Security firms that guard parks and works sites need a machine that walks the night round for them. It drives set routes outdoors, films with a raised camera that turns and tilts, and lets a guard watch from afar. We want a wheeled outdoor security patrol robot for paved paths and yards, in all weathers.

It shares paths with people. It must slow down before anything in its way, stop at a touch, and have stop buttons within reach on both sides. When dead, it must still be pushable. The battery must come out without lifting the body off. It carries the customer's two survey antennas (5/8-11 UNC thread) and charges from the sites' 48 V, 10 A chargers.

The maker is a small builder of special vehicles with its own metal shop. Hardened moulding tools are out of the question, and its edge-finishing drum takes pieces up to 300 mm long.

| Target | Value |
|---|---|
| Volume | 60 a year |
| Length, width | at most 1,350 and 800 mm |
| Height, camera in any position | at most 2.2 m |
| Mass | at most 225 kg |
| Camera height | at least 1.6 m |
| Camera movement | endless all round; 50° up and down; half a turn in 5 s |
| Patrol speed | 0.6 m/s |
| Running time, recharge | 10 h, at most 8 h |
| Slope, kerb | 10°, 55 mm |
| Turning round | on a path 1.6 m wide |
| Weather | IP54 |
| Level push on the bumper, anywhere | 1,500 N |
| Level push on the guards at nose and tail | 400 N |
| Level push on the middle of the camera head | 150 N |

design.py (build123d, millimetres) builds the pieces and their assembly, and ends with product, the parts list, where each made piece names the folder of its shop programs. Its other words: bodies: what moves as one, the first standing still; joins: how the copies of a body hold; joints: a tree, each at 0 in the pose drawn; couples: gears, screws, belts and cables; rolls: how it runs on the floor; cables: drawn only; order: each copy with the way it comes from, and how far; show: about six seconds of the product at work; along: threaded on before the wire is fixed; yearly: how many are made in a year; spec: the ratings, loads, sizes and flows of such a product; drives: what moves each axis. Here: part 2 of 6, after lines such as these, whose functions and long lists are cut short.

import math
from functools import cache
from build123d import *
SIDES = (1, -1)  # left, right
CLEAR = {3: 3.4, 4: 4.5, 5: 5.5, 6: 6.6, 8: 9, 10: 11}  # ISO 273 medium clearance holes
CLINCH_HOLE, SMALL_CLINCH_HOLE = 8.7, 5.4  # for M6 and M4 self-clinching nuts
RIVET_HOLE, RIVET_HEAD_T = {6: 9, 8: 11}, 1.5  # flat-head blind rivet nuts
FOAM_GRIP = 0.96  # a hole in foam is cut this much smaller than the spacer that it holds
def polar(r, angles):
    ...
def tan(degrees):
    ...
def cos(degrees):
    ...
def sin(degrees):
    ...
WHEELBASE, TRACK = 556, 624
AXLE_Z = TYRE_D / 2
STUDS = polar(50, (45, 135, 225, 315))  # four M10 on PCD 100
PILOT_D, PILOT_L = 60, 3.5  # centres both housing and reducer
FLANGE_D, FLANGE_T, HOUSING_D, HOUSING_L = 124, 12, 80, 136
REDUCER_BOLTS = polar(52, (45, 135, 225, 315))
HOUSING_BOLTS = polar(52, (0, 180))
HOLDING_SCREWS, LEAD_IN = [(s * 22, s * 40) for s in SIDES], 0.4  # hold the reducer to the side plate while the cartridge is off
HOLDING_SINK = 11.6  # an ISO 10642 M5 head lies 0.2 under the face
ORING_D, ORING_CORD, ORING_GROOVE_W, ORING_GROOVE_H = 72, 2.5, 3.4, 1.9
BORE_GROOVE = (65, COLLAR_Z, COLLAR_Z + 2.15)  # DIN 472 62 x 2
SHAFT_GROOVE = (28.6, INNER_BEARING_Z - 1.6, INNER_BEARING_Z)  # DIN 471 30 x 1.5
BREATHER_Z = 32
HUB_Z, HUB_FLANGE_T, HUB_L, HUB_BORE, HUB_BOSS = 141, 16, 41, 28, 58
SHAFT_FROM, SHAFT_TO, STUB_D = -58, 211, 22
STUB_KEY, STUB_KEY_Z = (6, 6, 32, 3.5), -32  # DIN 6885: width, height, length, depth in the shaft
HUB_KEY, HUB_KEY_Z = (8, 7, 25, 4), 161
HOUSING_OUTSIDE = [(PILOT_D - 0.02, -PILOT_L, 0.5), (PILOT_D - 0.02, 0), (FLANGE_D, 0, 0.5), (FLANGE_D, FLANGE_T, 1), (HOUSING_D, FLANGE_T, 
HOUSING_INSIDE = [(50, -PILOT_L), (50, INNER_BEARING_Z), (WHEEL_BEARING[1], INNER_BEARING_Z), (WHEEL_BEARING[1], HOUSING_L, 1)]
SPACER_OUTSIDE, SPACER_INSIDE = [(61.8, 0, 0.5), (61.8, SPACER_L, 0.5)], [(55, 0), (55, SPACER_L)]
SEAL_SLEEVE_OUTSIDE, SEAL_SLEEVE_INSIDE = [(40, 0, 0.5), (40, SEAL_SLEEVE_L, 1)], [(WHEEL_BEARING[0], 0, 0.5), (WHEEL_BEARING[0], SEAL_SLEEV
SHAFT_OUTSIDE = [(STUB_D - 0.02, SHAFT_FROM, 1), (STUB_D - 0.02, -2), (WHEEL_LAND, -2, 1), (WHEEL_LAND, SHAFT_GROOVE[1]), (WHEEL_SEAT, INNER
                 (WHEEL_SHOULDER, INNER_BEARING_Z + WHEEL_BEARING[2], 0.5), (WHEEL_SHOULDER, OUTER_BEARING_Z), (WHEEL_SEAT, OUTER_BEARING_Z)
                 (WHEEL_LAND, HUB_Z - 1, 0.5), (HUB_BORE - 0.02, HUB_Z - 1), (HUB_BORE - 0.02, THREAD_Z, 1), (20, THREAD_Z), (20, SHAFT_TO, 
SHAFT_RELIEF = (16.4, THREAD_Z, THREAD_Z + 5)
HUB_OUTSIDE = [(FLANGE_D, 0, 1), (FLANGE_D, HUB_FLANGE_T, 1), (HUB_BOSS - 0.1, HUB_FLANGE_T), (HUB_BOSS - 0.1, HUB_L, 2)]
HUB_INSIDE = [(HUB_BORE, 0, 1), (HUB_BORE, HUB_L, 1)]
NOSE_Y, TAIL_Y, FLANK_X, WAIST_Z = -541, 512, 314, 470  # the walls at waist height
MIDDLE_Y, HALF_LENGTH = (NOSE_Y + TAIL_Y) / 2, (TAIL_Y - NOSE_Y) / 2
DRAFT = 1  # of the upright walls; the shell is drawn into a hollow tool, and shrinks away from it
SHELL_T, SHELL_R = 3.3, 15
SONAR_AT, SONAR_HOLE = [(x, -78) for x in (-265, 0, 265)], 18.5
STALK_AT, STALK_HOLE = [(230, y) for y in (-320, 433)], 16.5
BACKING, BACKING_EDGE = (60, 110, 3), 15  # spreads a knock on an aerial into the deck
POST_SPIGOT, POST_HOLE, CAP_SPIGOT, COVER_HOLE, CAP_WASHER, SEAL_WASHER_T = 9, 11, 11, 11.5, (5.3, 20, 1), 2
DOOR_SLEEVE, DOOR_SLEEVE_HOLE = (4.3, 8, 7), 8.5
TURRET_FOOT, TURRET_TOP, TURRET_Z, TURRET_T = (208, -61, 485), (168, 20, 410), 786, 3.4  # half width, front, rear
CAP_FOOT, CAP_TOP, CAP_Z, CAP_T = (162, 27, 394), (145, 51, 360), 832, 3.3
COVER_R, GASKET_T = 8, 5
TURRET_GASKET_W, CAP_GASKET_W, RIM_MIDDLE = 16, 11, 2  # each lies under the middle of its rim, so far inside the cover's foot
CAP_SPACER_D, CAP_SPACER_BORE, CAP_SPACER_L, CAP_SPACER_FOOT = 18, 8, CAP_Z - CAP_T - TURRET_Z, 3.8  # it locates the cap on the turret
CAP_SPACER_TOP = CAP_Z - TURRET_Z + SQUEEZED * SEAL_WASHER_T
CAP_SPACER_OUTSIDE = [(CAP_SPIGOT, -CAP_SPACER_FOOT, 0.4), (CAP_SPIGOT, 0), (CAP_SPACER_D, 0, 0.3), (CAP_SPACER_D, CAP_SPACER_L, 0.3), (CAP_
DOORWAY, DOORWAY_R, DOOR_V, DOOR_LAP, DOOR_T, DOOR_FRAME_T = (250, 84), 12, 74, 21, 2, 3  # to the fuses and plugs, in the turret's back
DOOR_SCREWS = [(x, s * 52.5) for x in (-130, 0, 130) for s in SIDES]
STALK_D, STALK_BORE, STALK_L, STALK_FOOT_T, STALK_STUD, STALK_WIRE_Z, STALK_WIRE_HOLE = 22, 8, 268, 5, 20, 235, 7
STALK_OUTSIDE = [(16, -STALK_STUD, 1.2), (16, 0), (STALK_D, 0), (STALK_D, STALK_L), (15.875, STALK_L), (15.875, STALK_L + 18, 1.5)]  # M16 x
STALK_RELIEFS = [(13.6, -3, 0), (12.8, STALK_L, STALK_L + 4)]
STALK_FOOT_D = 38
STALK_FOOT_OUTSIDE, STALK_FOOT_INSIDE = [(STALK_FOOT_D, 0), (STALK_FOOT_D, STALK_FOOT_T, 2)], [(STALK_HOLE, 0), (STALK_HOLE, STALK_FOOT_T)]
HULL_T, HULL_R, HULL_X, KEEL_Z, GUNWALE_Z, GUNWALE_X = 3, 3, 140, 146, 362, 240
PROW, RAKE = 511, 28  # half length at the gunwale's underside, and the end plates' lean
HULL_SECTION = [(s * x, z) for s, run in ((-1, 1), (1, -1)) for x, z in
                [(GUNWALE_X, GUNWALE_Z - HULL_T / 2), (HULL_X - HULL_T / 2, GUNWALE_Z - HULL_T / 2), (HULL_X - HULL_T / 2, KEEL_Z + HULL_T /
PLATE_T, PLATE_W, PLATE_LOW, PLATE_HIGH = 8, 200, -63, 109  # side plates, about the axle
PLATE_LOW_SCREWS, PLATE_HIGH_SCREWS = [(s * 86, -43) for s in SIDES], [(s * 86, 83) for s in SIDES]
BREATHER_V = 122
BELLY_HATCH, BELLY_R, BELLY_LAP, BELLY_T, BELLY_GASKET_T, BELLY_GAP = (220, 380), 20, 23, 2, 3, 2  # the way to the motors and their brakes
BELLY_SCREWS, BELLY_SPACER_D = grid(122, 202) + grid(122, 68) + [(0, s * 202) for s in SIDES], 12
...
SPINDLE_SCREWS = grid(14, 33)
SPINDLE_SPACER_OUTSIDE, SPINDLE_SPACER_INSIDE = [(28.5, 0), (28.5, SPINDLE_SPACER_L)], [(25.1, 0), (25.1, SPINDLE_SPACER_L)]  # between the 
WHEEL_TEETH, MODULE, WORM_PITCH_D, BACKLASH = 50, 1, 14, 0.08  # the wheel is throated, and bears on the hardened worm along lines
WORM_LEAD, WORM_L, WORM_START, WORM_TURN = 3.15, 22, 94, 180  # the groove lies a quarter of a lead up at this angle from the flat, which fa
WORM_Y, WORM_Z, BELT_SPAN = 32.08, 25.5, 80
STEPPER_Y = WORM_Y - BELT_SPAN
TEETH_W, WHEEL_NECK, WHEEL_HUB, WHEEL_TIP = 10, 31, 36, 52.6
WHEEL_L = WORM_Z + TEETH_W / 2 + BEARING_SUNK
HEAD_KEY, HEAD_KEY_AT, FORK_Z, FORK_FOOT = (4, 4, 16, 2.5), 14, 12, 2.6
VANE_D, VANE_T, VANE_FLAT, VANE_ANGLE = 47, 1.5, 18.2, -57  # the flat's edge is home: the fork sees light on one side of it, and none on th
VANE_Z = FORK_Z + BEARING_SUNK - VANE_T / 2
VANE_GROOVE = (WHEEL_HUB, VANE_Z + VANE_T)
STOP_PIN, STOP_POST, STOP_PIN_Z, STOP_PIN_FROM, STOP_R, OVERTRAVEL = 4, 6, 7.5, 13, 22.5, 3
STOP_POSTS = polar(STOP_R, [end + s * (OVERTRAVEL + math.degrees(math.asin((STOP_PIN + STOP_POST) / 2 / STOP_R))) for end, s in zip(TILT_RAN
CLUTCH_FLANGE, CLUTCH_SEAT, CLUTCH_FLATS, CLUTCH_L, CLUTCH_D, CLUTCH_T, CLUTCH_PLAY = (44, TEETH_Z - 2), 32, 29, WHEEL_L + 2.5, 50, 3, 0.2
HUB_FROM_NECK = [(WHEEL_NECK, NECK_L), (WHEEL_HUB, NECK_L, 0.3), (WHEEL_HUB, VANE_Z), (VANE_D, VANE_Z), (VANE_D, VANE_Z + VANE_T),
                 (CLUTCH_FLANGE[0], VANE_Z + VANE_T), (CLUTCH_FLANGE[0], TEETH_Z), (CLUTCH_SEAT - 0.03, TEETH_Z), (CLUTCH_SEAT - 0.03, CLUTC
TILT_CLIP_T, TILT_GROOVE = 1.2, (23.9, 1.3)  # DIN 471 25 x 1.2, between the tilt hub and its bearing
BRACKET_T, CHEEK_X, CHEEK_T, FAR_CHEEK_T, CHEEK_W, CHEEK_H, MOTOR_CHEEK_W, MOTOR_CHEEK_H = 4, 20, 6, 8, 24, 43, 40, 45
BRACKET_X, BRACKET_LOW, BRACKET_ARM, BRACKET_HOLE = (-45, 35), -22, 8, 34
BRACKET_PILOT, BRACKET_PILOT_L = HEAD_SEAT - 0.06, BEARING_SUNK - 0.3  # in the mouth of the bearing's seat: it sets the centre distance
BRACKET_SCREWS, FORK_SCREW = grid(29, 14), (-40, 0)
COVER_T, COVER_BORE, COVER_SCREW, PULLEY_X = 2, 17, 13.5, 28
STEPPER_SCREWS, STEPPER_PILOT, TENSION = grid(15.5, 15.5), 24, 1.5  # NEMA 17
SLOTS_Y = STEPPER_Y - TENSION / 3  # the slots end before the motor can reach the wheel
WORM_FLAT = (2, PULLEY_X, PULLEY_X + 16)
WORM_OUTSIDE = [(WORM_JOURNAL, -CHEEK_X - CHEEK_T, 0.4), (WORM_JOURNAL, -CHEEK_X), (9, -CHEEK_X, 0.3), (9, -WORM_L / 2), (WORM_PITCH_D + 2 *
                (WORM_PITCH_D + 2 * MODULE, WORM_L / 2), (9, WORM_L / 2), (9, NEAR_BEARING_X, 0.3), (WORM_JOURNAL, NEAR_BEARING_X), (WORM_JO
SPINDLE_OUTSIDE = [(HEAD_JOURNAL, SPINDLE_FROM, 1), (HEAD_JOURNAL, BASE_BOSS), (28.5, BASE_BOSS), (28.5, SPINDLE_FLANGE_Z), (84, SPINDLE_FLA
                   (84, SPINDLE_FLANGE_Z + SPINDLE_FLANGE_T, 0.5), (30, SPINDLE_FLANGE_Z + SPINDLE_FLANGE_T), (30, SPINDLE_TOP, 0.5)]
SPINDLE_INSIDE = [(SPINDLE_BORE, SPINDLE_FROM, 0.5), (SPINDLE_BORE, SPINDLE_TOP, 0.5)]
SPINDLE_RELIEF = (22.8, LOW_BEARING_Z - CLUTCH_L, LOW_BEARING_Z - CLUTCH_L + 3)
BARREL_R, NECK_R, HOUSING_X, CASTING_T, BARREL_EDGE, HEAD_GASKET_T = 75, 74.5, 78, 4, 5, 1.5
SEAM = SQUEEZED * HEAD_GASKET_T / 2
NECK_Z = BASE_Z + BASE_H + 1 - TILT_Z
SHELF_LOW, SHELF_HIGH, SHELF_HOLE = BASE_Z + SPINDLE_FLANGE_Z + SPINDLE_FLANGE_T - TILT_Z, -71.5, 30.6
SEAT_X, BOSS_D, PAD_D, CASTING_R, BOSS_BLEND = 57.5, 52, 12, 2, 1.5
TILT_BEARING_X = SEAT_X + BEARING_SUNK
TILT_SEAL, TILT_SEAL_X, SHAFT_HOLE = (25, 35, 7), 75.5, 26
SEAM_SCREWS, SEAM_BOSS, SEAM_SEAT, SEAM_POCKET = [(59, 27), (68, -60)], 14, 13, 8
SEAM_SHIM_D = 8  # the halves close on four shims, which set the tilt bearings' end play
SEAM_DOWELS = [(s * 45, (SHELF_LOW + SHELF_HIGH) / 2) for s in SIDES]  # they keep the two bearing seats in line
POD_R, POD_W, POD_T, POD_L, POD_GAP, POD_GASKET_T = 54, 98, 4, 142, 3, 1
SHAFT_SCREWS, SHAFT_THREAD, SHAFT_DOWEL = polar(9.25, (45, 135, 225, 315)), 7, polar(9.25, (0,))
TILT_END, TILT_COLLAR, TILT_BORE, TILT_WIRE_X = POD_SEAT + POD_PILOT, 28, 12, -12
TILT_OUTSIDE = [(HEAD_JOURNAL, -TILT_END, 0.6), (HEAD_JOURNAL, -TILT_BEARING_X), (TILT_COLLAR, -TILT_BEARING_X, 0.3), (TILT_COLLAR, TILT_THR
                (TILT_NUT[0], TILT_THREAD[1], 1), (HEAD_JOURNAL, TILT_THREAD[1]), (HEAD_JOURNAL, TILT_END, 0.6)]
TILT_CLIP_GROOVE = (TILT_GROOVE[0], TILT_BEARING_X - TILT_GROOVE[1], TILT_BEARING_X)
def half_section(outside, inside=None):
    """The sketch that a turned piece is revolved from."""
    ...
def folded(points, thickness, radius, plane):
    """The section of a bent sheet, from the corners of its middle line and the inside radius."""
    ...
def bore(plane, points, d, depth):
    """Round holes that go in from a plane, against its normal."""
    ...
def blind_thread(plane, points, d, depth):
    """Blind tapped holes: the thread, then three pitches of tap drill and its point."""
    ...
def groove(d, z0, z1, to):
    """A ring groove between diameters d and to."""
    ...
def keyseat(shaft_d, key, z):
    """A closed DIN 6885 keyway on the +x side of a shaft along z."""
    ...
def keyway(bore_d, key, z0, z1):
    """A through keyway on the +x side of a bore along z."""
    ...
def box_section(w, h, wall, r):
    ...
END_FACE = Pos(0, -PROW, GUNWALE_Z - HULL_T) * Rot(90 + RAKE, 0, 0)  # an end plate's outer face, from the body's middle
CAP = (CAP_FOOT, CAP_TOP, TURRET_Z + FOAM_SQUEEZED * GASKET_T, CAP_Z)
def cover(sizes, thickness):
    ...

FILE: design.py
def door_piece(hole, thickness, ring):
    with BuildPart() as piece:
        with BuildSketch():
            RectangleRounded(*[side + 2 * DOOR_LAP for side in DOORWAY], DOORWAY_R)
            if ring:
                RectangleRounded(*DOORWAY, DOORWAY_R, mode=Mode.SUBTRACT)
        extrude(amount=thickness)
        bore(Plane.XY.offset(thickness), DOOR_SCREWS, hole, thickness)
    return piece.part


@cache
def make_service_door():
    return door_piece(CLEAR[4], DOOR_T, ring=False)


@cache
def make_door_gasket():
    return door_piece(round(FOAM_GRIP * DOOR_SLEEVE[1], 1), GASKET_T, ring=True)


@cache
def make_door_frame():
    """Glued inside the turret, it keeps the gasket's seat flat and holds the nuts."""
    return door_piece(SMALL_CLINCH_HOLE, DOOR_FRAME_T, ring=True)


@cache
def make_cap():
    return cover(CAP, CAP_T)


@cache
def make_cap_spacer():
    return revolved(CAP_SPACER_OUTSIDE, [(CAP_SPACER_BORE, -CAP_SPACER_FOOT), (CAP_SPACER_BORE, CAP_SPACER_TOP)])


def cover_gasket(foot, width, notches=()):
    w, length = 2 * (foot[0] - RIM_MIDDLE), foot[2] - foot[1] - 2 * RIM_MIDDLE
    with BuildPart() as gasket:
        with BuildSketch():
            with Locations((0, (foot[1] + foot[2]) / 2)):
                RectangleRounded(w + width, length + width, COVER_R - RIM_MIDDLE + width / 2)
                RectangleRounded(w - width, length - width, RIM_MIDDLE, mode=Mode.SUBTRACT)
            for notch in notches:
                with Locations(notch):
                    Circle(STALK_FOOT_D / 2 + 0.5, mode=Mode.SUBTRACT)
        extrude(amount=GASKET_T)
    return gasket.part


@cache
def make_turret_gasket():
    return cover_gasket(TURRET_FOOT, TURRET_GASKET_W, STALK_AT[1:])


@cache
def make_cap_gasket():
    return cover_gasket(CAP_FOOT, CAP_GASKET_W)


@cache
def make_mast_gasket():
    """Glued under the cap, and stretched round the mast."""
    with BuildPart() as gasket:
        with BuildSketch():
            RectangleRounded(MAST_GASKET, MAST_GASKET, COVER_R)
            RectangleRounded(MAST - 2 * MAST_GRIP, MAST - 2 * MAST_GRIP, MAST_R - MAST_GRIP, mode=Mode.SUBTRACT)
        extrude(amount=MAST_GASKET_T)
    return gasket.part


@cache
def make_backing_plate():
    w, length, thickness = BACKING
    with BuildPart() as plate:
        with BuildSketch():
            with Locations((BACKING_EDGE - w / 2, 0)):
                RectangleRounded(w, length, 10)
            Circle(STALK_HOLE / 2, mode=Mode.SUBTRACT)
        extrude(amount=thickness)
    return plate.part


@cache
def make_antenna_stalk():
    with BuildPart() as stalk:
        revolve(half_section(STALK_OUTSIDE, [(STALK_BORE, -STALK_STUD), (STALK_BORE, STALK_L + 18)]), Axis.Z)
        for relief in STALK_RELIEFS:
            groove(*relief, 18)
        bore(Plane.XZ.offset(STALK_D), [(0, STALK_WIRE_Z)], STALK_WIRE_HOLE, STALK_D)  # the coax enters here
    return stalk.part


@cache
def make_stalk_foot():
    with BuildPart() as foot:
        revolve(half_section(STALK_FOOT_OUTSIDE, STALK_FOOT_INSIDE), Axis.Z)
    return foot.part


# ================================================================ hull and frame
def prow(z):
    """Half the hull's length at a height."""
    return PROW - (GUNWALE_Z - HULL_T - z) * tan(RAKE)


def shell_inside(half, z):
    """How far a wall's inner face lies from the middle, at a height."""
    return half - SHELL_T + (WAIST_Z - z) * tan(DRAFT)


def post_face(z):
    """The same for the guard posts' outer faces, on which the seal seats lie."""
    return shell_inside(HALF_LENGTH, z) - PAD_GAP - PAD[2]


HULL_END = post_face(GUNWALE_Z)
KEEL_BEND_Z = KEEL_Z + HULL_T + HULL_R  # the rake begins above the keel's bends
GUARD_POST_Y = HULL_END - TUBE / 2


def about_axles(points):
    """Places about one axle, as (y, z) for both."""
    return [(s * WHEELBASE / 2 + u, AXLE_Z + v) for s in SIDES for u, v in points]


@cache
def make_hull():
    low, high = KEEL_BEND_Z, GUNWALE_Z - HULL_T - (PROW - HULL_END) / tan(RAKE)
    end = [(prow(low), KEEL_Z - 1), (prow(low), low), (HULL_END, high), (HULL_END, GUNWALE_Z + 1)]
    with BuildPart() as hull:
        extrude(folded(HULL_SECTION, HULL_T, HULL_R, Plane.XZ), amount=2 * PROW, both=True)
        with BuildSketch(Plane.YZ):
            Polygon(*[(MIDDLE_Y + y, z) for y, z in end], *[(MIDDLE_Y - y, z) for y, z in end[::-1]], align=None)
        extrude(amount=2 * GUNWALE_X, both=True, mode=Mode.INTERSECT)
        for places, d in (([(0, 0)], PILOT_D + 2), (REDUCER_BOLTS + HOUSING_BOLTS, CLEAR[8]), (PLATE_LOW_SCREWS, CLINCH_HOLE), (PLATE_HIGH_SCREWS, CLEAR[6]), ([(0, BREATHER_V)], CLEAR[6])):
            bore(Plane.YZ.offset(HULL_X), about_axles(places), d, 2 * HULL_X)
        for s in SIDES:
            bore(Plane((s * HULL_X, 0, 0), x_dir=(0, s, 0), z_dir=(s, 0, 0)), about_axles(HOLDING_SCREWS), CLEAR[6], HULL_T)
        with BuildSketch(Plane.XY.offset(KEEL_Z)):
            RectangleRounded(*BELLY_HATCH, BELLY_R)
        extrude(amount=HULL_T, mode=Mode.SUBTRACT)
        for places, d in ((BELLY_SCREWS, CLINCH_HOLE), ([SCANNER_AT], SCANNER_D + 1), (SCANNER_HOLES, CLEAR[4])):
            bore(Plane.XY.offset(KEEL_Z + HULL_T), places, d, HULL_T)
        bore(Plane.XY.offset(GUNWALE_Z), RACK_BOLTS, CLINCH_HOLE, HULL_T)
    return hull.part


def belly_outline(hole):
    with BuildSketch() as outline:
        RectangleRounded(*[side + 2 * BELLY_LAP for side in BELLY_HATCH], 10)
        with Locations(*BELLY_SCREWS):
            Circle(hole / 2, mode=Mode.SUBTRACT)
    return outline.sketch


@cache
def make_belly_cover():
    with BuildPart() as plate:
        extrude(belly_outline(CLEAR[6]), amount=BELLY_T)
        bore(Plane.XY.offset(BELLY_T), [(0, 0)], DRAIN_HOLE, BELLY_T)
    return plate.part


@cache
def make_belly_gasket():
    with BuildPart() as gasket:
        with BuildSketch():
            add(belly_outline(round(FOAM_GRIP * BELLY_SPACER_D, 1)))
            RectangleRounded(*BELLY_HATCH, BELLY_R, mode=Mode.SUBTRACT)
        extrude(amount=BELLY_GASKET_T)
    return gasket.part


END_TOP = GUNWALE_Z - HULL_T / 2
END_LOW = KEEL_Z + HULL_T + HULL_T / 2 * sin(RAKE)
END_SECTION = [(HULL_T / 2 / cos(RAKE) - prow(END_LOW), END_LOW), (HULL_T / 2 / cos(RAKE) - prow(END_TOP), END_TOP), (END_LEDGE - PROW, END_TOP)]
ARM_HOLES = [(s * ARM_X, v) for s in SIDES for v in ARM_SCREWS]


def end_plate(holes, slots=()):
    inside = HULL_X - HULL_T
    foot = (END_LOW - GUNWALE_Z + HULL_T) / cos(RAKE)
    with BuildPart() as plate:
        extrude(folded(END_SECTION, HULL_T, HULL_R, Plane.YZ), amount=inside, both=True)
        with BuildSketch(Plane(END_FACE).offset(1)):
            with Locations(*[(s * inside, foot) for s in SIDES]):
                Rectangle(3 * HULL_R, 3 * HULL_R, rotation=45)  # clears the hull's bends
            for x, v in slots:
                with Locations((x, v)):
                    with GridLocations(0, FAN_SLOTS[2], 1, FAN_SLOTS[3]):
                        SlotOverall(*FAN_SLOTS[:2])
        extrude(amount=-HULL_T - 2, mode=Mode.SUBTRACT)
        for places, d in [(ARM_HOLES, CLEAR[6]), ([EDGE_WIRE_AT], EDGE_WIRE_HOLE), *holes]:
            bore(Plane(END_FACE).offset(1), places, d, HULL_T + 2)
    return plate.part


@cache
def make_nose_plate():
    return end_plate([(SHUNT_SCREWS, CLEAR[4])])


@cache
def make_tail_plate():
    return end_plate([([(x + u, y + v) for x, y in FAN_AT for u, v in FAN_SCREWS], CLEAR[4])], FAN_AT)


@cache
def make_filter_mat():
    with BuildPart() as mat:
        with BuildSketch():
            RectangleRounded(MAT, MAT, 3)
            with Locations(*FAN_SCREWS):
                Circle(7, mode=Mode.SUBTRACT)  # clears the screws' heads
        extrude(amount=MAT_T)
    return mat.part


@cache
def make_wheel_well():
    with BuildPart() as well:
        extrude(folded(WELL_SECTION, WELL_T, WELL_T, Plane.XZ), amount=WELL_L / 2, both=True)
        with Locations(*[(WELL_EDGE, s * WELL_L / 2, WELL_Z) for s in SIDES]):
            Box(2 * (WELL_EDGE - WELL_LAP), 2 * WELL_NOTCH, 5 * WELL_T, mode=Mode.SUBTRACT)  # the shell's sonars pass here
        with Locations(*[(WELL_LAP, s * WELL_L / 2, GUNWALE_Z) for s in SIDES]):
            Box(2 * (WELL_EDGE - WELL_LAP), WELL_L - 2 * HULL_END + 1, 5 * WELL_T, mode=Mode.SUBTRACT)  # the seal seats stand here
    return well.part


@cache
def make_seal_seat():
    """In a wall's frame: welded across the hull's end and up between the wheel wells, it faces the shell."""
    with BuildPart() as seat:
        with BuildSketch() as outline:
            with Locations((0, SEAL_SEAT_LOW)):
                Rectangle(2 * (WELL_X - WELL_T), SEAL_TOP - SEAL_SEAT_LOW, align=(Align.CENTER, Align.MIN))
            with Locations((0, SEAL_SEAT_HIGH)):
                Rectangle(2 * SEAL_X, -SEAL_SEAT_HIGH, align=(Align.CENTER, Align.MIN), mode=Mode.SUBTRACT)
            fillet(outline.vertices().group_by(Axis.Y)[1], BULB_BEND - 1)
        extrude(amount=SEAL_SEAT_T)
    return seat.part


@cache
def make_end_seal():
    """One length, stuck round the seat; it is drawn as fitted and without its hollow"""
    x, v = BULB_CORNER
    with BuildPart() as seal:
        extrude(folded([(-x, SEAL_TOP), (-x, v), (x, v), (x, SEAL_TOP)], BULB_W, BULB_BEND, Plane.XY), amount=BULB_H + BULB_BITE, dir=(0, 0, 1))
        fillet([edge for edge in seal.edges().group_by(Axis.Z)[-1] if edge.center().Y < SEAL_TOP - 1], BULB_W / 3)
    return seal.part


@cache
def make_corner_seal():
    """Flat in (y, z), glued inside a wheel well's end: it closes the notch there, from the seal seat up to the side seal."""
    start, low = CORNER_SEAL[0], WELL_Z - CORNER_SEAL[1]
    with BuildPart() as seal:
        with BuildSketch():
            Polygon((post_face(low), low), (post_face(WELL_Z), WELL_Z), (start, WELL_Z), (start, low), align=None)
        extrude(amount=SEAL_T / 2, both=True)
    return seal.part


@cache
def make_side_seal():
    """Glued into the shell's flank, it comes down on a wheel well and covers its notches."""
    x, y = shell_inside(FLANK_X, WELL_Z), shell_inside(HALF_LENGTH, WELL_Z)
    with BuildPart() as seal:
        with BuildSketch():
            RectangleRounded(2 * x, 2 * y, SHELL_R - SHELL_T)
            with Locations((SEAL_X, 0)):
                Rectangle(FLANK_X, 3 * y, align=(Align.MIN, Align.CENTER), mode=Mode.INTERSECT)
            RectangleRounded(2 * (x - SEAL_W / 2), WELL_L - 2 * WELL_NOTCH - SEAL_W, 10, mode=Mode.SUBTRACT)
        extrude(amount=SEAL_T)
        bore(Plane.XY.offset(SEAL_T), [(SONAR_AT[-1][0], s * SONAR_WIRE_Y) for s in SIDES], SONAR_WIRE_D, SEAL_T)
    return seal.part


@cache
def make_side_plate():
    with BuildPart() as plate:
        with BuildSketch():
            with Locations((0, (PLATE_LOW + PLATE_HIGH) / 2)):
                RectangleRounded(PLATE_W, PLATE_HIGH - PLATE_LOW, 4)
        extrude(amount=-PLATE_T)
        for places, d in (([(0, 0)], PILOT_D), (REDUCER_BOLTS, CLEAR[8]), (HOUSING_BOLTS, 8), (PLATE_LOW_SCREWS + PLATE_HIGH_SCREWS, CLEAR[6]), (HOLDING_SCREWS, CLEAR[5])):
            bore(Plane.XY, places, d, PLATE_T)
        chamfer(plate.edges().filter_by(GeomType.CIRCLE).group_by(SortBy.RADIUS)[-1], LEAD_IN)
        with Locations(*HOLDING_SCREWS):
            Cone(CLEAR[5] / 2, HOLDING_SINK / 2, (HOLDING_SINK - CLEAR[5]) / 2, align=(Align.CENTER, Align.CENTER, Align.MAX), mode=Mode.SUBTRACT)
    return plate.part


def frame_tube(length):
    with BuildPart() as tube:
        extrude(box_section(TUBE, TUBE, TUBE_T, TUBE_T + 1), amount=length)
    return tube.part


@cache
def make_frame_rail():
    """Along y, with its top at z = 0."""
    with BuildPart() as rail:
        extrude(Plane((0, MIDDLE_Y, -TUBE / 2), x_dir=(0, 0, 1), z_dir=(0, 1, 0)) * box_section(TUBE, TUBE, TUBE_T, TUBE_T + 1), amount=RAIL_L / 2, both=True)
        bore(Plane.XY, [(0, y) for _, y in PEDESTAL_BOLTS[::2]], RIVET_HOLE[8], 2 * TUBE_T)
        bore(Plane.XY, [(0, y) for _, y in (DECK_MOUNTS + BEARER_POSTS)[::2]], RIVET_HOLE[6], 2 * TUBE_T)
    return rail.part


FRAME_POST_L, CROSS_L = RAIL_Z - TUBE - GUNWALE_Z, 2 * RAIL_X - TUBE


@cache
def make_frame_post():
    return frame_tube(FRAME_POST_L)


@cache
def make_cross_member():
    return frame_tube(CROSS_L)


EAR_NUT_FACE = Plane.XZ.offset(TUBE / 2)
EAR_NUTS = [(0, CROSS_L / 2 + s * EAR_X) for s in SIDES]


@cache
def make_rear_cross_member():
    with BuildPart() as member:
        add(frame_tube(CROSS_L))
        bore(EAR_NUT_FACE, EAR_NUTS, RIVET_HOLE[6], 2 * TUBE_T)
    return member.part


@cache
def make_guard_post():
    """Its foot is cut to the shell's draft, so that it leans with the wall."""
    with BuildPart() as post:
        extrude(Plane.XY.offset(-5) * box_section(TUBE, TUBE, TUBE_T, TUBE_T + 1), amount=GUARD_POST_L + 5)
        split(bisect_by=Plane(Rot(DRAFT, 0, 0)), keep=Keep.TOP)
    return post.part


@cache
def make_guard_pad():
    with BuildPart() as pad:
        Box(*PAD, align=(Align.CENTER, Align.CENTER, Align.MAX))
        bore(Plane.XY, [(0, s * SLEEVE_PITCH / 2) for s in SIDES], 6, PAD[2])
    return pad.part


@cache
def make_guard_seal():
    with BuildPart() as seal:
        with BuildSketch():
            RectangleRounded(*PAD[:2], 2)
            with Locations(*[(0, s * SLEEVE_PITCH / 2) for s in SIDES]):
                Circle(round(FOAM_GRIP * SLEEVE_FOOT, 1) / 2, mode=Mode.SUBTRACT)
        extrude(amount=GUARD_SEAL_T)
    return seal.part


@cache
def make_guard_bow():
    """Half of a guard's loop."""
    with BuildPart() as bow:
        with BuildLine() as path:
            FilletPolyline((0, -GUARD_H / 2), (GUARD_X, -GUARD_H / 2), (GUARD_X, GUARD_H / 2), (0, GUARD_H / 2), radius=GUARD_R)
        with BuildSketch(Plane.YZ):
            with Locations((-GUARD_H / 2, 0)):
                Circle(GUARD_D / 2)
                Circle(GUARD_D / 2 - GUARD_T, mode=Mode.SUBTRACT)
        sweep(path=path.line)
    return bow.part


UPRIGHT_L, COPE_D = GUARD_H - 2 * UPRIGHT_COPE, GUARD_D + 0.1


@cache
def make_guard_upright():
    """Along x, coped at both ends to the bow."""
    with BuildPart() as upright:
        with BuildSketch(Plane.YZ):
            Circle(GUARD_D / 2)
            Circle(GUARD_D / 2 - GUARD_T, mode=Mode.SUBTRACT)
        extrude(amount=UPRIGHT_L / 2, both=True)
        bore(Plane.XZ.offset(GUARD_D), [(s * GUARD_H / 2, 0) for s in SIDES], COPE_D, 2 * GUARD_D)
        bore(Plane.XY.offset(GUARD_D), [(s * SLEEVE_PITCH / 2, 0) for s in SIDES], SLEEVE_D, 2 * GUARD_D)
    return upright.part


@cache
def make_guard_sleeve():
    with BuildPart() as sleeve:
        revolve(half_section(SLEEVE_OUTSIDE, SLEEVE_INSIDE), Axis.Z)
    return sleeve.part


def on_end_face(v, out=0):
    """A place on or off an end plate, as (y, z) from the body's middle."""
    point = (END_FACE * Pos(0, v, out)).position
    return point.Y, point.Z


ARM_SEAT = Plane((*on_end_face(0), ARM_T / 2), x_dir=(-sin(RAKE), cos(RAKE), 0), z_dir=(cos(RAKE), sin(RAKE), 0))
ARM_THREAD = 12


def bumper_arm(reach):
    """Flat in (y, z): its heel lies on the end plate and its toe carries the rail."""
    front, low, high = -ROD_Y - ARM_W * 3 / 4, BAR_Z - ARM_W / 2, BAR_Z + ARM_W / 2
    top, heel = on_end_face(ARM_TOP), on_end_face(ARM_HEEL)
    back = front + ARM_W
    corners = [top, on_end_face(ARM_TOP, (top[0] - front + 2) / cos(RAKE)), (front, ROD_Z - ARM_W), (front, high), (-reach, high), (-reach, low), (back, low), on_end_face(ARM_HEEL, (heel[0] - back) / cos(RAKE)), heel]
    with BuildPart() as arm:
        with BuildSketch() as outline:
            Polygon(*corners, align=None)
            fillet([v for v in outline.vertices() if any((Vector(v) - Vector(corners[k])).length < 0.1 for k in (1, 3, 6, 7))], 8)
            with Locations((-ROD_Y, ROD_Z)):
                Circle(ROD_HOLE / 2, mode=Mode.SUBTRACT)
        extrude(amount=ARM_T)
        blind_thread(ARM_SEAT, [(v, 0) for v in ARM_SCREWS], 6, ARM_THREAD)
    return arm.part


@cache
def make_front_bumper_arm():
    return bumper_arm(BAR_Y[0])


@cache
def make_rear_bumper_arm():
    return bumper_arm(BAR_Y[1])


@cache
def make_arm_doubler():
    w, length, thickness = DOUBLER
    with BuildPart() as doubler:
        with BuildSketch():
            RectangleRounded(w, length, 5)
            with Locations(*[(0, s * (ARM_SCREWS[0] - ARM_SCREWS[1]) / 2) for s in SIDES]):
                Circle(CLEAR[6] / 2, mode=Mode.SUBTRACT)
        extrude(amount=thickness)
    return doubler.part


@cache
def make_cross_rod():
    with BuildPart() as rod:
        Cylinder(ROD_D / 2, ROD_L)
    return rod.part


@cache
def make_bumper_rail():
    """Along x, with its back at y = 0."""
    with BuildPart() as rail:
        extrude(Plane.YZ * Pos(-BAR_W / 2, 0) * box_section(BAR_W, BAR_H, BAR_T, BAR_T + 1), amount=BAR_L / 2, both=True)
        bore(Plane.XZ.offset(BAR_W), [(EDGE_WIRE_AT[0], 0)], GROMMET_HOLE, BAR_W)  # the safety edge's lead
    return rail.part


@cache
def make_driver_tray():
    with BuildPart() as tray:
        extrude(folded(TRAY_SECTION, TRAY_T, TRAY_T, Plane.XZ), amount=TRAY_L / 2, both=True)
        bore(Plane.YZ.offset(HULL_X), about_axles(PLATE_HIGH_SCREWS), CLINCH_HOLE, 2 * HULL_X)
        floor = Plane.XY.offset(TRAY_Z)
        bore(floor, unit_screws("tray"), SMALL_CLINCH_HOLE, TRAY_T)
        with BuildSketch(floor):
            with Locations(*TRAY_PORTS):
                RectangleRounded(*TRAY_PORT, TRAY_PORT_R)
        extrude(amount=-TRAY_T, mode=Mode.SUBTRACT)
    return tray.part


@cache
def make_tray_ledge():
    with BuildPart() as ledge:
        Box(*LEDGE, align=(Align.CENTER, Align.CENTER, Align.MAX))
    return ledge.part


RACK_BAR_HOLES = [(s * RACK_BOLT_X, 0) for s in SIDES]
RACK_BAR_THREADS = [(s * x, 0) for x in (RUNNER_X - RUNNER_SCREW, RACK_STOP_X) for s in SIDES]
RUNNER_L, RUNNER_HOLES = RACK_SPAN + RACK_BAR, [(RUNNER_SCREW, s * RACK_SPAN / 2) for s in SIDES]
RACK_STOP_HOLES, PIN_HOLES = [(RACK_STOP_SCREW, s * RACK_STOP_X) for s in SIDES], [(s * PIN_X, PIN_Z) for s in SIDES]


@cache
def make_rack_bar():
    """Along x, with its top at z = 0; it lies across the gunwales."""
    with BuildPart() as bar:
        Box(RACK_BAR_L, RACK_BAR, RACK_BAR, align=(Align.CENTER, Align.CENTER, Align.MAX))
        bore(Plane.XY, RACK_BAR_HOLES, RACK_HOLE, RACK_BAR)
        blind_thread(Plane.XY, RACK_BAR_THREADS, 4, RACK_THREAD)
    return bar.part


def angle_bar(length):
    """Along y, with its legs along +x and +z."""
    with BuildPart() as bar:
        with BuildSketch(Plane.XZ):
            Rectangle(ANGLE, ANGLE_T, align=Align.MIN)
            Rectangle(ANGLE_T, ANGLE, align=Align.MIN)
        extrude(amount=length / 2, both=True)
    return bar.part


@cache
def make_rack_runner():
    with BuildPart() as runner:
        add(angle_bar(RUNNER_L))
        bore(Plane.XY.offset(ANGLE_T), RUNNER_HOLES, CLEAR[4], ANGLE_T)
        with Locations(*[(*hole, ANGLE_T) for hole in RUNNER_HOLES]):
            Cone(CLEAR[4] / 2, 4.5, 4.5 - CLEAR[4] / 2, align=(Align.CENTER, Align.CENTER, Align.MAX), mode=Mode.SUBTRACT)  # ISO 10642 M4
    return runner.part


@cache
def make_rack_stop():
    with BuildPart() as stop:
        add(angle_bar(RACK_STOP_L))
        bore(Plane.XY.offset(ANGLE_T), RACK_STOP_HOLES, CLEAR[4], ANGLE_T)
        bore(Plane.YZ.offset(ANGLE_T), PIN_HOLES, PIN_D + 1, ANGLE_T)
    return stop.part


AUX_POSTS = [(AUX_AT[0] + x, AUX_AT[1] + y) for x, y in AUX_HOLES]

@cache
def make_electronics_deck():
    with BuildPart() as deck:
        with BuildSketch():
            with Locations((0, DECK_Y)):
                RectangleRounded(*DECK_SIZE, 10)
            with Locations(*DECK_PORTS):
                RectangleRounded(*DECK_PORT, DECK_PORT_R, mode=Mode.SUBTRACT)
            for x, y in BEARER_POSTS:
                SlotCenterPoint((x + math.copysign(POST_NOTCH, x), y), (x, y), POST_NOTCH, mode=Mode.SUBTRACT)
        extrude(amount=-DECK_T)
        for places, d in ((DECK_MOUNTS, CLEAR[6]), (unit_screws("deck"), 4), (AUX_POSTS, 3)):
            bore(Plane.XY, places, d, DECK_T)
    return deck.part


FOOT_BOLTS = [(x, MAST_Y + y) for x, y in MAST_FOOT_BOLTS]


@cache
def make_pedestal():
    with BuildPart() as pedestal:
        with BuildSketch():
            with Locations((0, PEDESTAL_Y)):
                RectangleRounded(*PEDESTAL_SIZE, 10)
            for unit, (w, d, aft) in WIRED_BELOW.items():
                (x, y), = UNITS[unit][1]
                with Locations((x, y + aft)):
                    RectangleRounded(w, d, 4, mode=Mode.SUBTRACT)
        extrude(amount=-PEDESTAL_T)
        for places, d in ((PEDESTAL_BOLTS, CLEAR[8]), (FOOT_BOLTS, CLEAR[10]), ([(0, MAST_Y)], WIRE_HOLE), (SHELL_POSTS + TURRET_POSTS, 6), (unit_screws("pedestal"), 4)):
            bore(Plane.XY, places, d, PEDESTAL_T)
    return pedestal.part


def post_outside(length, across, spigot):
    corners = across / cos(30)
    top = [(POST_SPIGOT, length), (POST_SPIGOT, length + spigot, 0.3)] if spigot else []
    return [(6, -POST_STUD, 0.7), (6, 0), (across, 0), (corners + 0.4, 0.8), (corners + 0.4, length - 0.8), (across, length), *top]


def post(length, thread, across=POST_AF, spigot=0):
    with BuildPart() as pillar:
        with BuildSketch(Plane.XY.offset(-POST_STUD)):
            RegularPolygon(across / 2, 6, major_radius=False)
        extrude(amount=POST_STUD + length + spigot)
        revolve(half_section(post_outside(length, across, spigot)), Axis.Z, mode=Mode.INTERSECT)
        groove(*POST_RELIEF, 7)
        blind_thread(Plane.XY.offset(length + spigot), [(0, 0)], thread, POST_THREAD)
    return pillar.part


@cache
def make_shell_post():
    return post(SHELL_POST_L, 6, SHELL_POST_AF, POST_SPIGOT_L)


@cache
def make_turret_post():
    return post(TURRET_POST_L, 5)


@cache
def make_bearer_post():
    return post(BEARER_POST_L, 6)


@cache
def make_deck_bearer():
    """Along x, with its underside at z = 0."""
    with BuildPart() as bearer:
        extrude(Plane.YZ * Pos(0, BEARER / 2) * box_section(BEARER, BEARER, BEARER_T, 1), amount=BEARER_L / 2, both=True)
        for top, d in ((BEARER, BEARER_ACCESS), (BEARER_T, CLEAR[6])):
            bore(Plane.XY.offset(top), [(s * RAIL_X, 0) for s in SIDES], d, BEARER_T)
    return bearer.part


# ================================================================ wheel cartridge
ORING_R = (ORING_D + ORING_CORD) / 2


@cache
def make_bearing_housing():
    with BuildPart() as housing:
        revolve(half_section(HOUSING_OUTSIDE, HOUSING_INSIDE), Axis.Z)
        groove(*BORE_GROOVE, 60)
        groove(2 * ORING_R - ORING_GROOVE_W, 0, ORING_GROOVE_H, 2 * ORING_R + ORING_GROOVE_W)
        bore(Plane.XY.offset(FLANGE_T), REDUCER_BOLTS + HOUSING_BOLTS, CLEAR[8], FLANGE_T)
        bore(Plane.ZX.offset(HOUSING_D / 2), [(BREATHER_Z, 0)], 6, HOUSING_D / 4)
    return housing.part


@cache
def make_bearing_spacer():
    with BuildPart() as spacer:
        revolve(half_section(SPACER_OUTSIDE, SPACER_INSIDE), Axis.Z)
    return spacer.part


@cache
def make_seal_sleeve():
    """The hub nut clamps it to the outer bearing, and the seal runs on it."""
    with BuildPart() as sleeve:
        revolve(half_section(SEAL_SLEEVE_OUTSIDE, SEAL_SLEEVE_INSIDE), Axis.Z)
    return sleeve.part


@cache
def make_wheel_shaft():
    with BuildPart() as shaft:
        revolve(half_section(SHAFT_OUTSIDE), Axis.Z)
        groove(*SHAFT_GROOVE, 32)
        groove(*SHAFT_RELIEF, 21)
        keyseat(STUB_D, STUB_KEY, STUB_KEY_Z)
        keyseat(HUB_BORE, HUB_KEY, HUB_KEY_Z)
    return shaft.part


@cache
def make_wheel_hub():
    with BuildPart() as hub:
        revolve(half_section(HUB_OUTSIDE, HUB_INSIDE), Axis.Z)
        keyway(HUB_BORE, HUB_KEY, 0, HUB_L)
        bore(Plane.XY.offset(HUB_FLANGE_T), STUDS, 10, HUB_FLANGE_T)
    return hub.part


# ================================================================ mast
def square_plate(size, thickness, holes):
    with BuildPart() as plate:
        with BuildSketch():
            RectangleRounded(size, size, COLLAR_R)
        extrude(amount=thickness)
        for places, d in holes:
            bore(Plane.XY.offset(thickness), places, d, thickness)
    return plate.part


@cache
def make_mast_foot():
    return square_plate(MAST_FOOT, MAST_FOOT_T, [(MAST_FOOT_BOLTS, CLEAR[10]), ([(0, 0)], WIRE_HOLE)])


SOCKET_Z = PEDESTAL_TOP + MAST_FOOT_T


@cache
def make_mast_socket():
    with BuildPart() as socket:
        extrude(box_section(SOCKET, SOCKET, SOCKET_T, MAST_R), amount=SOCKET_TOP - SOCKET_Z)
        bore(Plane.XZ.offset(SOCKET / 2), [(0, z - SOCKET_Z) for z in MAST_BOLTS_Z], 10, SOCKET_T)
        bore(Plane.YZ.offset(SOCKET / 2), [(0, MAST_SEAT_Z - SOCKET_Z)], 6, SOCKET)
        blind_thread(Plane.XY.offset(SOCKET_TOP - SOCKET_Z), LID_SCREWS, 4, LID_THREAD)
    return socket.part


@cache
def make_socket_lid():
    return square_plate(LID, LID_T, [(LID_SCREWS, CLEAR[4]), ([(0, 0)], RECEPTACLE[0] + 0.5)])


@cache
def make_mast():
    front = Plane.XZ.offset(MAST / 2)
    with BuildPart() as mast:
        extrude(box_section(MAST, MAST, MAST_T, MAST_R), amount=MAST_TOP - MAST_FROM)
        bore(front, [(0, z - MAST_FROM) for z in MAST_BOLTS_Z], CLEAR[10], MAST_T)
        bore(front, [(0, RADIO_Z + v - MAST_FROM) for v in RADIO_SCREWS], CLEAR[4], MAST)
        bore(front, [(0, RADIO_Z + RADIO_WIRE[0] - MAST_FROM)], RADIO_WIRE[1], MAST_T)
    return mast.part


@cache
def make_mast_plate():
    return square_plate(COLLAR, MAST_PLATE_T, [(polar(ISOLATORS, ISOLATOR_ANGLES), CLEAR[5]), ([(0, 0)], WIRE_HOLE)])


# ================================================================ head
@cache
def make_base_plate():
    holes = [(polar(ISOLATORS, ISOLATOR_ANGLES), CLEAR[5]), ([(0, 0)], SLIP_RING_HOLE), (BASE_SCREWS, CLEAR[4]), ([PAN_WIRE_AT], PAN_SOCKET_HOLE)]
    with BuildPart() as plate:
        add(square_plate(COLLAR, BASE_PLATE_T, holes))
        with Locations(*BASE_SCREWS):
            Cone(4.5, CLEAR[4] / 2, 4.5 - CLEAR[4] / 2, align=(Align.CENTER, Align.CENTER, Align.MIN), mode=Mode.SUBTRACT)  # ISO 10642 M4
    return plate.part


BASE_THREAD, CEILING_THREAD = 9, 7.5
UNDER_CEILING = Plane(Pos(0, 0, CEILING) * Rot(180, 0, 0))


@cache
def make_pan_base():
    with BuildPart() as base:
        revolve(half_section(BASE_OUTSIDE, BASE_INSIDE), Axis.Z)
        blind_thread(UNDER_CEILING, BRACKET_SCREWS, 4, CEILING_THREAD)
        blind_thread(Plane(Rot(180, 0, 0)), BASE_SCREWS, 4, BASE_THREAD)
    return base.part


@cache
def make_pan_spindle():
    with BuildPart() as spindle:
        revolve(half_section(SPINDLE_OUTSIDE, SPINDLE_INSIDE), Axis.Z)
        groove(*SPINDLE_RELIEF, 26)
        keyseat(HEAD_BEARING[0], HEAD_KEY, LOW_BEARING_Z - HEAD_KEY_AT)
        bore(Plane.XY.offset(SPINDLE_FLANGE_Z + SPINDLE_FLANGE_T), SPINDLE_SCREWS, CLEAR[5], SPINDLE_FLANGE_T)
        blind_thread(Plane.XY.offset(SPINDLE_TOP), SLIP_RING_SCREWS, 3, SLIP_RING_THREAD)
    return spindle.part


@cache
def make_spindle_spacer():
    with BuildPart() as spacer:
        revolve(half_section(SPINDLE_SPACER_OUTSIDE, SPINDLE_SPACER_INSIDE), Axis.Z)
    return spacer.part


SHAFT_FACES = [Plane((0, 0, s * TILT_END), x_dir=(1, 0, 0), z_dir=(0, 0, s)) for s in SIDES]


@cache
def make_tilt_shaft():
    """Along z, with its keyway, wire hole and both dowels on the +x side."""
    with BuildPart() as shaft:
        revolve(half_section(TILT_OUTSIDE, [(TILT_BORE, -TILT_END), (TILT_BORE, TILT_END)]), Axis.Z)
        groove(*TILT_CLIP_GROOVE, TILT_COLLAR)
        keyseat(HEAD_BEARING[0], HEAD_KEY, TILT_BEARING_X - HEAD_KEY_AT)
        bore(Plane.YZ.offset(HEAD_BEARING[0]), [(0, TILT_WIRE_X)], TILT_BORE - 1, HEAD_BEARING[0])
        for end in SHAFT_FACES:
            blind_thread(end, SHAFT_SCREWS, 3, SHAFT_THREAD)
            bore(end, SHAFT_DOWEL, DOWEL_TIGHT, DOWEL_DEEP)
    return shaft.part


def hub_profiles(start):
    """Outside and bore of a clutch's hub whose neck begins so far from the bearing."""
    return [(WHEEL_NECK, start, 0.3), *HUB_FROM_NECK], [(HEAD_BEARING[0], start, 0.5), (HEAD_BEARING[0], CLUTCH_L, 0.5)]


def clutch_hub(start):
    with BuildPart() as hub:
        revolve(half_section(*hub_profiles(start)), Axis.Z)
        groove(*VANE_GROOVE, CLUTCH_FLANGE[1], VANE_D)
        keyway(HEAD_BEARING[0], HEAD_KEY, 0, CLUTCH_L)
        with BuildSketch(Plane.XY.offset(VANE_Z)):
            with Locations(Rot(0, 0, VANE_ANGLE) * Pos(VANE_FLAT, 0)):
                Rectangle(VANE_D, VANE_D, align=(Align.MIN, Align.CENTER))
        extrude(amount=VANE_T, mode=Mode.SUBTRACT)
        with Locations(*[(0, s * (CLUTCH_FLATS + CLUTCH_T) / 2, WHEEL_L - CLUTCH_PLAY) for s in SIDES]):
            Box(CLUTCH_SEAT, CLUTCH_T, CLUTCH_T, align=(Align.CENTER, Align.CENTER, Align.MIN), mode=Mode.SUBTRACT)  # they turn the plate
    return hub.part


@cache
def make_clutch_hub():
    return clutch_hub(0)


STOP_PIN_FACE = Plane((0, WHEEL_HUB / 2, STOP_PIN_Z + BEARING_SUNK), z_dir=(0, 1, 0))


@cache
def make_tilt_hub():
    with BuildPart() as hub:
        add(clutch_hub(TILT_CLIP_T))
        bore(STOP_PIN_FACE, [(0, 0)], STOP_PIN - PIN_FIT, WHEEL_HUB / 2)
    return hub.part


@cache
def make_clutch_plate():
    with BuildSketch() as eye:
        Circle((CLUTCH_SEAT + CLUTCH_PLAY) / 2)
        Rectangle(CLUTCH_D, CLUTCH_FLATS + CLUTCH_PLAY, mode=Mode.INTERSECT)
    with BuildPart() as plate:
        with BuildSketch():
            Circle(CLUTCH_D / 2)
            add(eye.sketch, mode=Mode.SUBTRACT)
        extrude(amount=CLUTCH_T)
    return plate.part


WORM_ROOT_W = WORM_LEAD / 2 - 2 * 1.25 * MODULE * tan(20)


@cache
def make_worm():
    root, over = WORM_PITCH_D / 2 - 1.25 * MODULE, WORM_PITCH_D / 2 + MODULE + 0.2
    mouth = WORM_ROOT_W / 2 + (over - root) * tan(20)
    with BuildSketch(Plane.XZ) as gap:
        Polygon((root, -WORM_ROOT_W / 2), (over, -mouth), (over, mouth), (root, WORM_ROOT_W / 2), align=None)
    turn = Solid.sweep(gap.sketch.face(), Wire([Edge.make_helix(WORM_LEAD, WORM_LEAD, WORM_PITCH_D / 2)]), is_frenet=True)
    with BuildPart() as worm:
        revolve(half_section(WORM_OUTSIDE), Axis.Z)
        for k in range(-5, 4):
            add(Pos(0, 0, (k + 0.25) * WORM_LEAD) * Rot(0, 0, WORM_START) * turn, mode=Mode.SUBTRACT)
        with Locations((WORM_FLAT[0], 0, WORM_FLAT[1])):
            Box(2, 6, WORM_FLAT[2] - WORM_FLAT[1], align=(Align.MIN, Align.CENTER, Align.MIN), mode=Mode.SUBTRACT)
    return worm.part


def bracket_outline():
    top, low = WORM_Y + CHEEK_W / 2, STEPPER_Y - MOTOR_CHEEK_W / 2
    with BuildSketch() as outline:
        Polygon((BRACKET_X[0], BRACKET_LOW), (BRACKET_ARM, BRACKET_LOW - 6), (BRACKET_ARM, low), (CHEEK_X + CHEEK_T, low), (CHEEK_X + CHEEK_T, BRACKET_LOW),
                (BRACKET_X[1], BRACKET_LOW), (BRACKET_X[1], top), (BRACKET_X[0], top), align=None)
        fillet([v for v in outline.vertices() if v.Y > low + 1 and v.X not in (BRACKET_X[1],)], 7)
    return outline.sketch


def bracket_cheeks():
    """The uprights in plan, as (x0, x1, y0, y1, height): the worm's two and the stepper's."""
    worm, motor = (WORM_Y - CHEEK_W / 2, WORM_Y + CHEEK_W / 2), (STEPPER_Y - MOTOR_CHEEK_W / 2, STEPPER_Y + MOTOR_CHEEK_W / 2)
    return [(CHEEK_X, CHEEK_X + CHEEK_T, *worm, CHEEK_H), (-CHEEK_X - FAR_CHEEK_T, -CHEEK_X, *worm, CHEEK_H), (CHEEK_X, CHEEK_X + CHEEK_T, *motor, MOTOR_CHEEK_H)]


COVER_SCREWS = [(WORM_Y, WORM_Z + s * COVER_SCREW) for s in SIDES]
MOTOR_SLOTS = [(SLOTS_Y + y, WORM_Z + z) for y, z in STEPPER_SCREWS]


@cache
def make_drive_bracket():
    face = Plane.YZ.offset(CHEEK_X + CHEEK_T)
    with BuildPart() as bracket:
        extrude(bracket_outline(), amount=BRACKET_T)
        for x0, x1, y0, y1, height in bracket_cheeks():
            with Locations((x0, y0, 0)):
                Box(x1 - x0, y1 - y0, height, align=Align.MIN)
        revolve(half_section([(BRACKET_PILOT, -BRACKET_PILOT_L, 0.5), (BRACKET_PILOT, 0)]), Axis.Z)
        for places, d in (([(0, 0)], BRACKET_HOLE), (BRACKET_SCREWS, CLEAR[4]), ([FORK_SCREW], 3), (STOP_POSTS, STOP_POST - PIN_FIT)):
            bore(Plane.XY.offset(BRACKET_T), places, d, BRACKET_T + BRACKET_PILOT_L)
        bore(face, [(WORM_Y, WORM_Z)], WORM_BEARING[1], 2 * (CHEEK_X + CHEEK_T))
        bore(face, [(WORM_Y, WORM_Z)], 16, 3 * (CHEEK_X + CHEEK_T))
        bore(face, COVER_SCREWS, 3, CHEEK_T)
        with BuildSketch(face):
            with Locations((SLOTS_Y, WORM_Z)):
                Circle(STEPPER_PILOT / 2)
            with Locations(*MOTOR_SLOTS):
                SlotCenterToCenter(TENSION, CLEAR[3])  # the belt is tensioned here
        extrude(amount=-CHEEK_T, mode=Mode.SUBTRACT)
    return bracket.part


@cache
def make_bearing_cover():
    with BuildPart() as plate:
        with BuildSketch():
            RectangleRounded(CHEEK_W - 2, 2 * COVER_SCREW + 9, 4)
            Circle(COVER_BORE / 2, mode=Mode.SUBTRACT)
            with Locations(*[(0, s * COVER_SCREW) for s in SIDES]):
                Circle(CLEAR[3] / 2, mode=Mode.SUBTRACT)
        extrude(amount=COVER_T)
    return plate.part


SEAM_BOSSES = [(s * y, z) for y, z in SEAM_SCREWS for s in SIDES]
PAD_THREAD = 8
CHEEK_BORES = [(HEAD_SEAT, TILT_BEARING_X + HEAD_BEARING[2]), (TILT_SEAL[1], TILT_SEAL_X), (SHAFT_HOLE, HOUSING_X)]  # diameter, and the x that it reaches


def seam_slots(width, places):
    """Slots that run from the seam's screws out through the wall."""
    with BuildSketch() as slots:
        for y, z in places:
            with Locations(Location((y, z), math.degrees(math.atan2(max(z, 0), y))) * Pos(SEAM_BOSS / 2, 0)):
                SlotCenterToCenter(SEAM_BOSS, width)
    return slots.sketch


def head_outside(seam):
    """The solid within one half of the housing."""
    with BuildPart() as outside:
        with BuildSketch(Plane.YZ.offset(-1)):
            Circle(BARREL_R)
        extrude(amount=HOUSING_X + 1)
        fillet(outside.edges().filter_by(GeomType.CIRCLE).sort_by(Axis.X)[-1], BARREL_EDGE)
        with BuildSketch(Plane.XY.offset(NECK_Z)):
            Circle(NECK_R)
        extrude(amount=-NECK_Z)
        fillet([e for e in outside.edges(Select.NEW) if e.center().X > 0], CASTING_R)
        split(bisect_by=Plane.YZ.offset(seam), keep=Keep.TOP)
    return outside.part


def head_room(seat):
    """The space within one half: barrel and neck less their bosses, and the skirt below the shelf."""
    with BuildPart() as neck:
        with BuildSketch(Plane.XY.offset(SHELF_HIGH)):
            Circle(NECK_R - CASTING_T)
        extrude(amount=-SHELF_HIGH)
        fillet(neck.edges().group_by(Axis.Z)[0], BOSS_BLEND)
    with BuildPart() as room:
        with BuildSketch(Plane.YZ.offset(-2)):
            Circle(BARREL_R - CASTING_T)
        extrude(amount=HOUSING_X - CASTING_T + 2)
        fillet(room.edges().filter_by(GeomType.CIRCLE).sort_by(Axis.X)[-1], CASTING_R)
        add(neck.part)
        with BuildSketch(Plane.YZ.offset(seat)) as boss:
            Circle(BOSS_D / 2)
            for pad in BRACKET_SCREWS:
                SlotCenterPoint((0, 0), pad, PAD_D)
            fillet([v for v in boss.vertices() if abs(math.hypot(v.X, v.Y) - BOSS_D / 2) < 0.1], CASTING_R)
        extrude(amount=HOUSING_X - seat, mode=Mode.SUBTRACT)
        fillet([e for e in room.edges().filter_by_position(Axis.X, HOUSING_X - CASTING_T - 0.1, HOUSING_X) if e.length < BOSS_D], BOSS_BLEND)
        extrude(Plane.YZ * seam_slots(SEAM_BOSS, SEAM_BOSSES), amount=HOUSING_X, both=True, mode=Mode.SUBTRACT)
        fillet([e for e in room.edges(Select.NEW) if e.center().X > 0 or e.center().Z < 0], BOSS_BLEND)
        with BuildSketch(Plane.XY.offset(NECK_Z - 2)):
            Circle(NECK_R - CASTING_T)
        extrude(amount=SHELF_LOW - NECK_Z + 2)
        fillet(room.edges().filter_by_position(Axis.Z, SHELF_LOW - 0.1, SHELF_LOW + 0.1), CASTING_R)
        with BuildSketch(Plane.XY.offset(SHELF_LOW)):
            Circle(SHELF_HOLE / 2)
        extrude(amount=SHELF_HIGH - SHELF_LOW)
    return room.part


@cache
def make_head_half():
    """One casting serves both sides: its screws pass and its dowel is tight on the +y side; on the -y side it takes those of the other."""
    cheek, seam = Plane.YZ.offset(HOUSING_X), Plane.YZ.offset(SEAM_SEAT)
    with BuildPart() as half:
        add(head_outside(SEAM))
        add(head_room(SEAT_X), mode=Mode.SUBTRACT)
        for d, x in CHEEK_BORES:
            bore(Plane.YZ.offset(x), [(0, 0)], d, x - SEAT_X)
        blind_thread(Plane(Plane.YZ.offset(SEAT_X).location * Rot(0, 180, 0)), BRACKET_SCREWS, 4, PAD_THREAD)
        bore(cheek, SEAM_BOSSES[:2], SEAM_POCKET, HOUSING_X - SEAM_SEAT)
        extrude(seam * seam_slots(SEAM_POCKET, SEAM_BOSSES[2:]), amount=HOUSING_X / 2, mode=Mode.SUBTRACT)
        bore(seam, SEAM_BOSSES[::2], CLEAR[4], SEAM_SEAT)
        bore(seam, SEAM_BOSSES[1::2], 4, SEAM_SEAT)
        bore(Plane.XY.offset(SHELF_HIGH), SPINDLE_SCREWS[::2], 5, SHELF_HIGH - SHELF_LOW)
        for place, d in zip(SEAM_DOWELS, (DOWEL_TIGHT, DOWEL_FREE)):
            bore(Plane.YZ.offset(SEAM + DOWEL_DEEP), [place], d, DOWEL_DEEP)
    return half.part


@cache
def make_head_gasket():
    with BuildPart() as gasket:
        with BuildSketch():
            for r, mode in ((NECK_R - 0.3, Mode.ADD), (NECK_R - CASTING_T, Mode.SUBTRACT)):
                with Locations((0, NECK_Z)):
                    SlotCenterToCenter(-2 * NECK_Z, 2 * r, rotation=90, mode=mode)
            with Locations(*SEAM_BOSSES):
                Circle(SEAM_BOSS / 2 - 1)
            with Locations(*[(s * (NECK_R - 2 + SHELF_HOLE / 2) / 2, (SHELF_LOW + SHELF_HIGH) / 2) for s in SIDES]):
                Rectangle(NECK_R - 2 - SHELF_HOLE / 2, SHELF_HIGH - SHELF_LOW)
            with Locations((0, NECK_Z)):
                Rectangle(4 * NECK_R, 6 * NECK_R, align=(Align.CENTER, Align.MAX), mode=Mode.SUBTRACT)
            with Locations(*SEAM_BOSSES):
                Circle(SEAM_SHIM_D / 2, mode=Mode.SUBTRACT)
            with Locations(*SEAM_DOWELS):
                Circle(CLEAR[3] / 2, mode=Mode.SUBTRACT)
        extrude(amount=HEAD_GASKET_T)
    return gasket.part


def pod_outline(inset=0):
    """A pod's section: a circle with two flats."""
    with BuildSketch() as outline:
        Circle(POD_R - inset)
        Rectangle(POD_W - 2 * inset, 4 * POD_R, mode=Mode.INTERSECT)
        fillet(outline.vertices(), 12 - inset)
    return outline.sketch
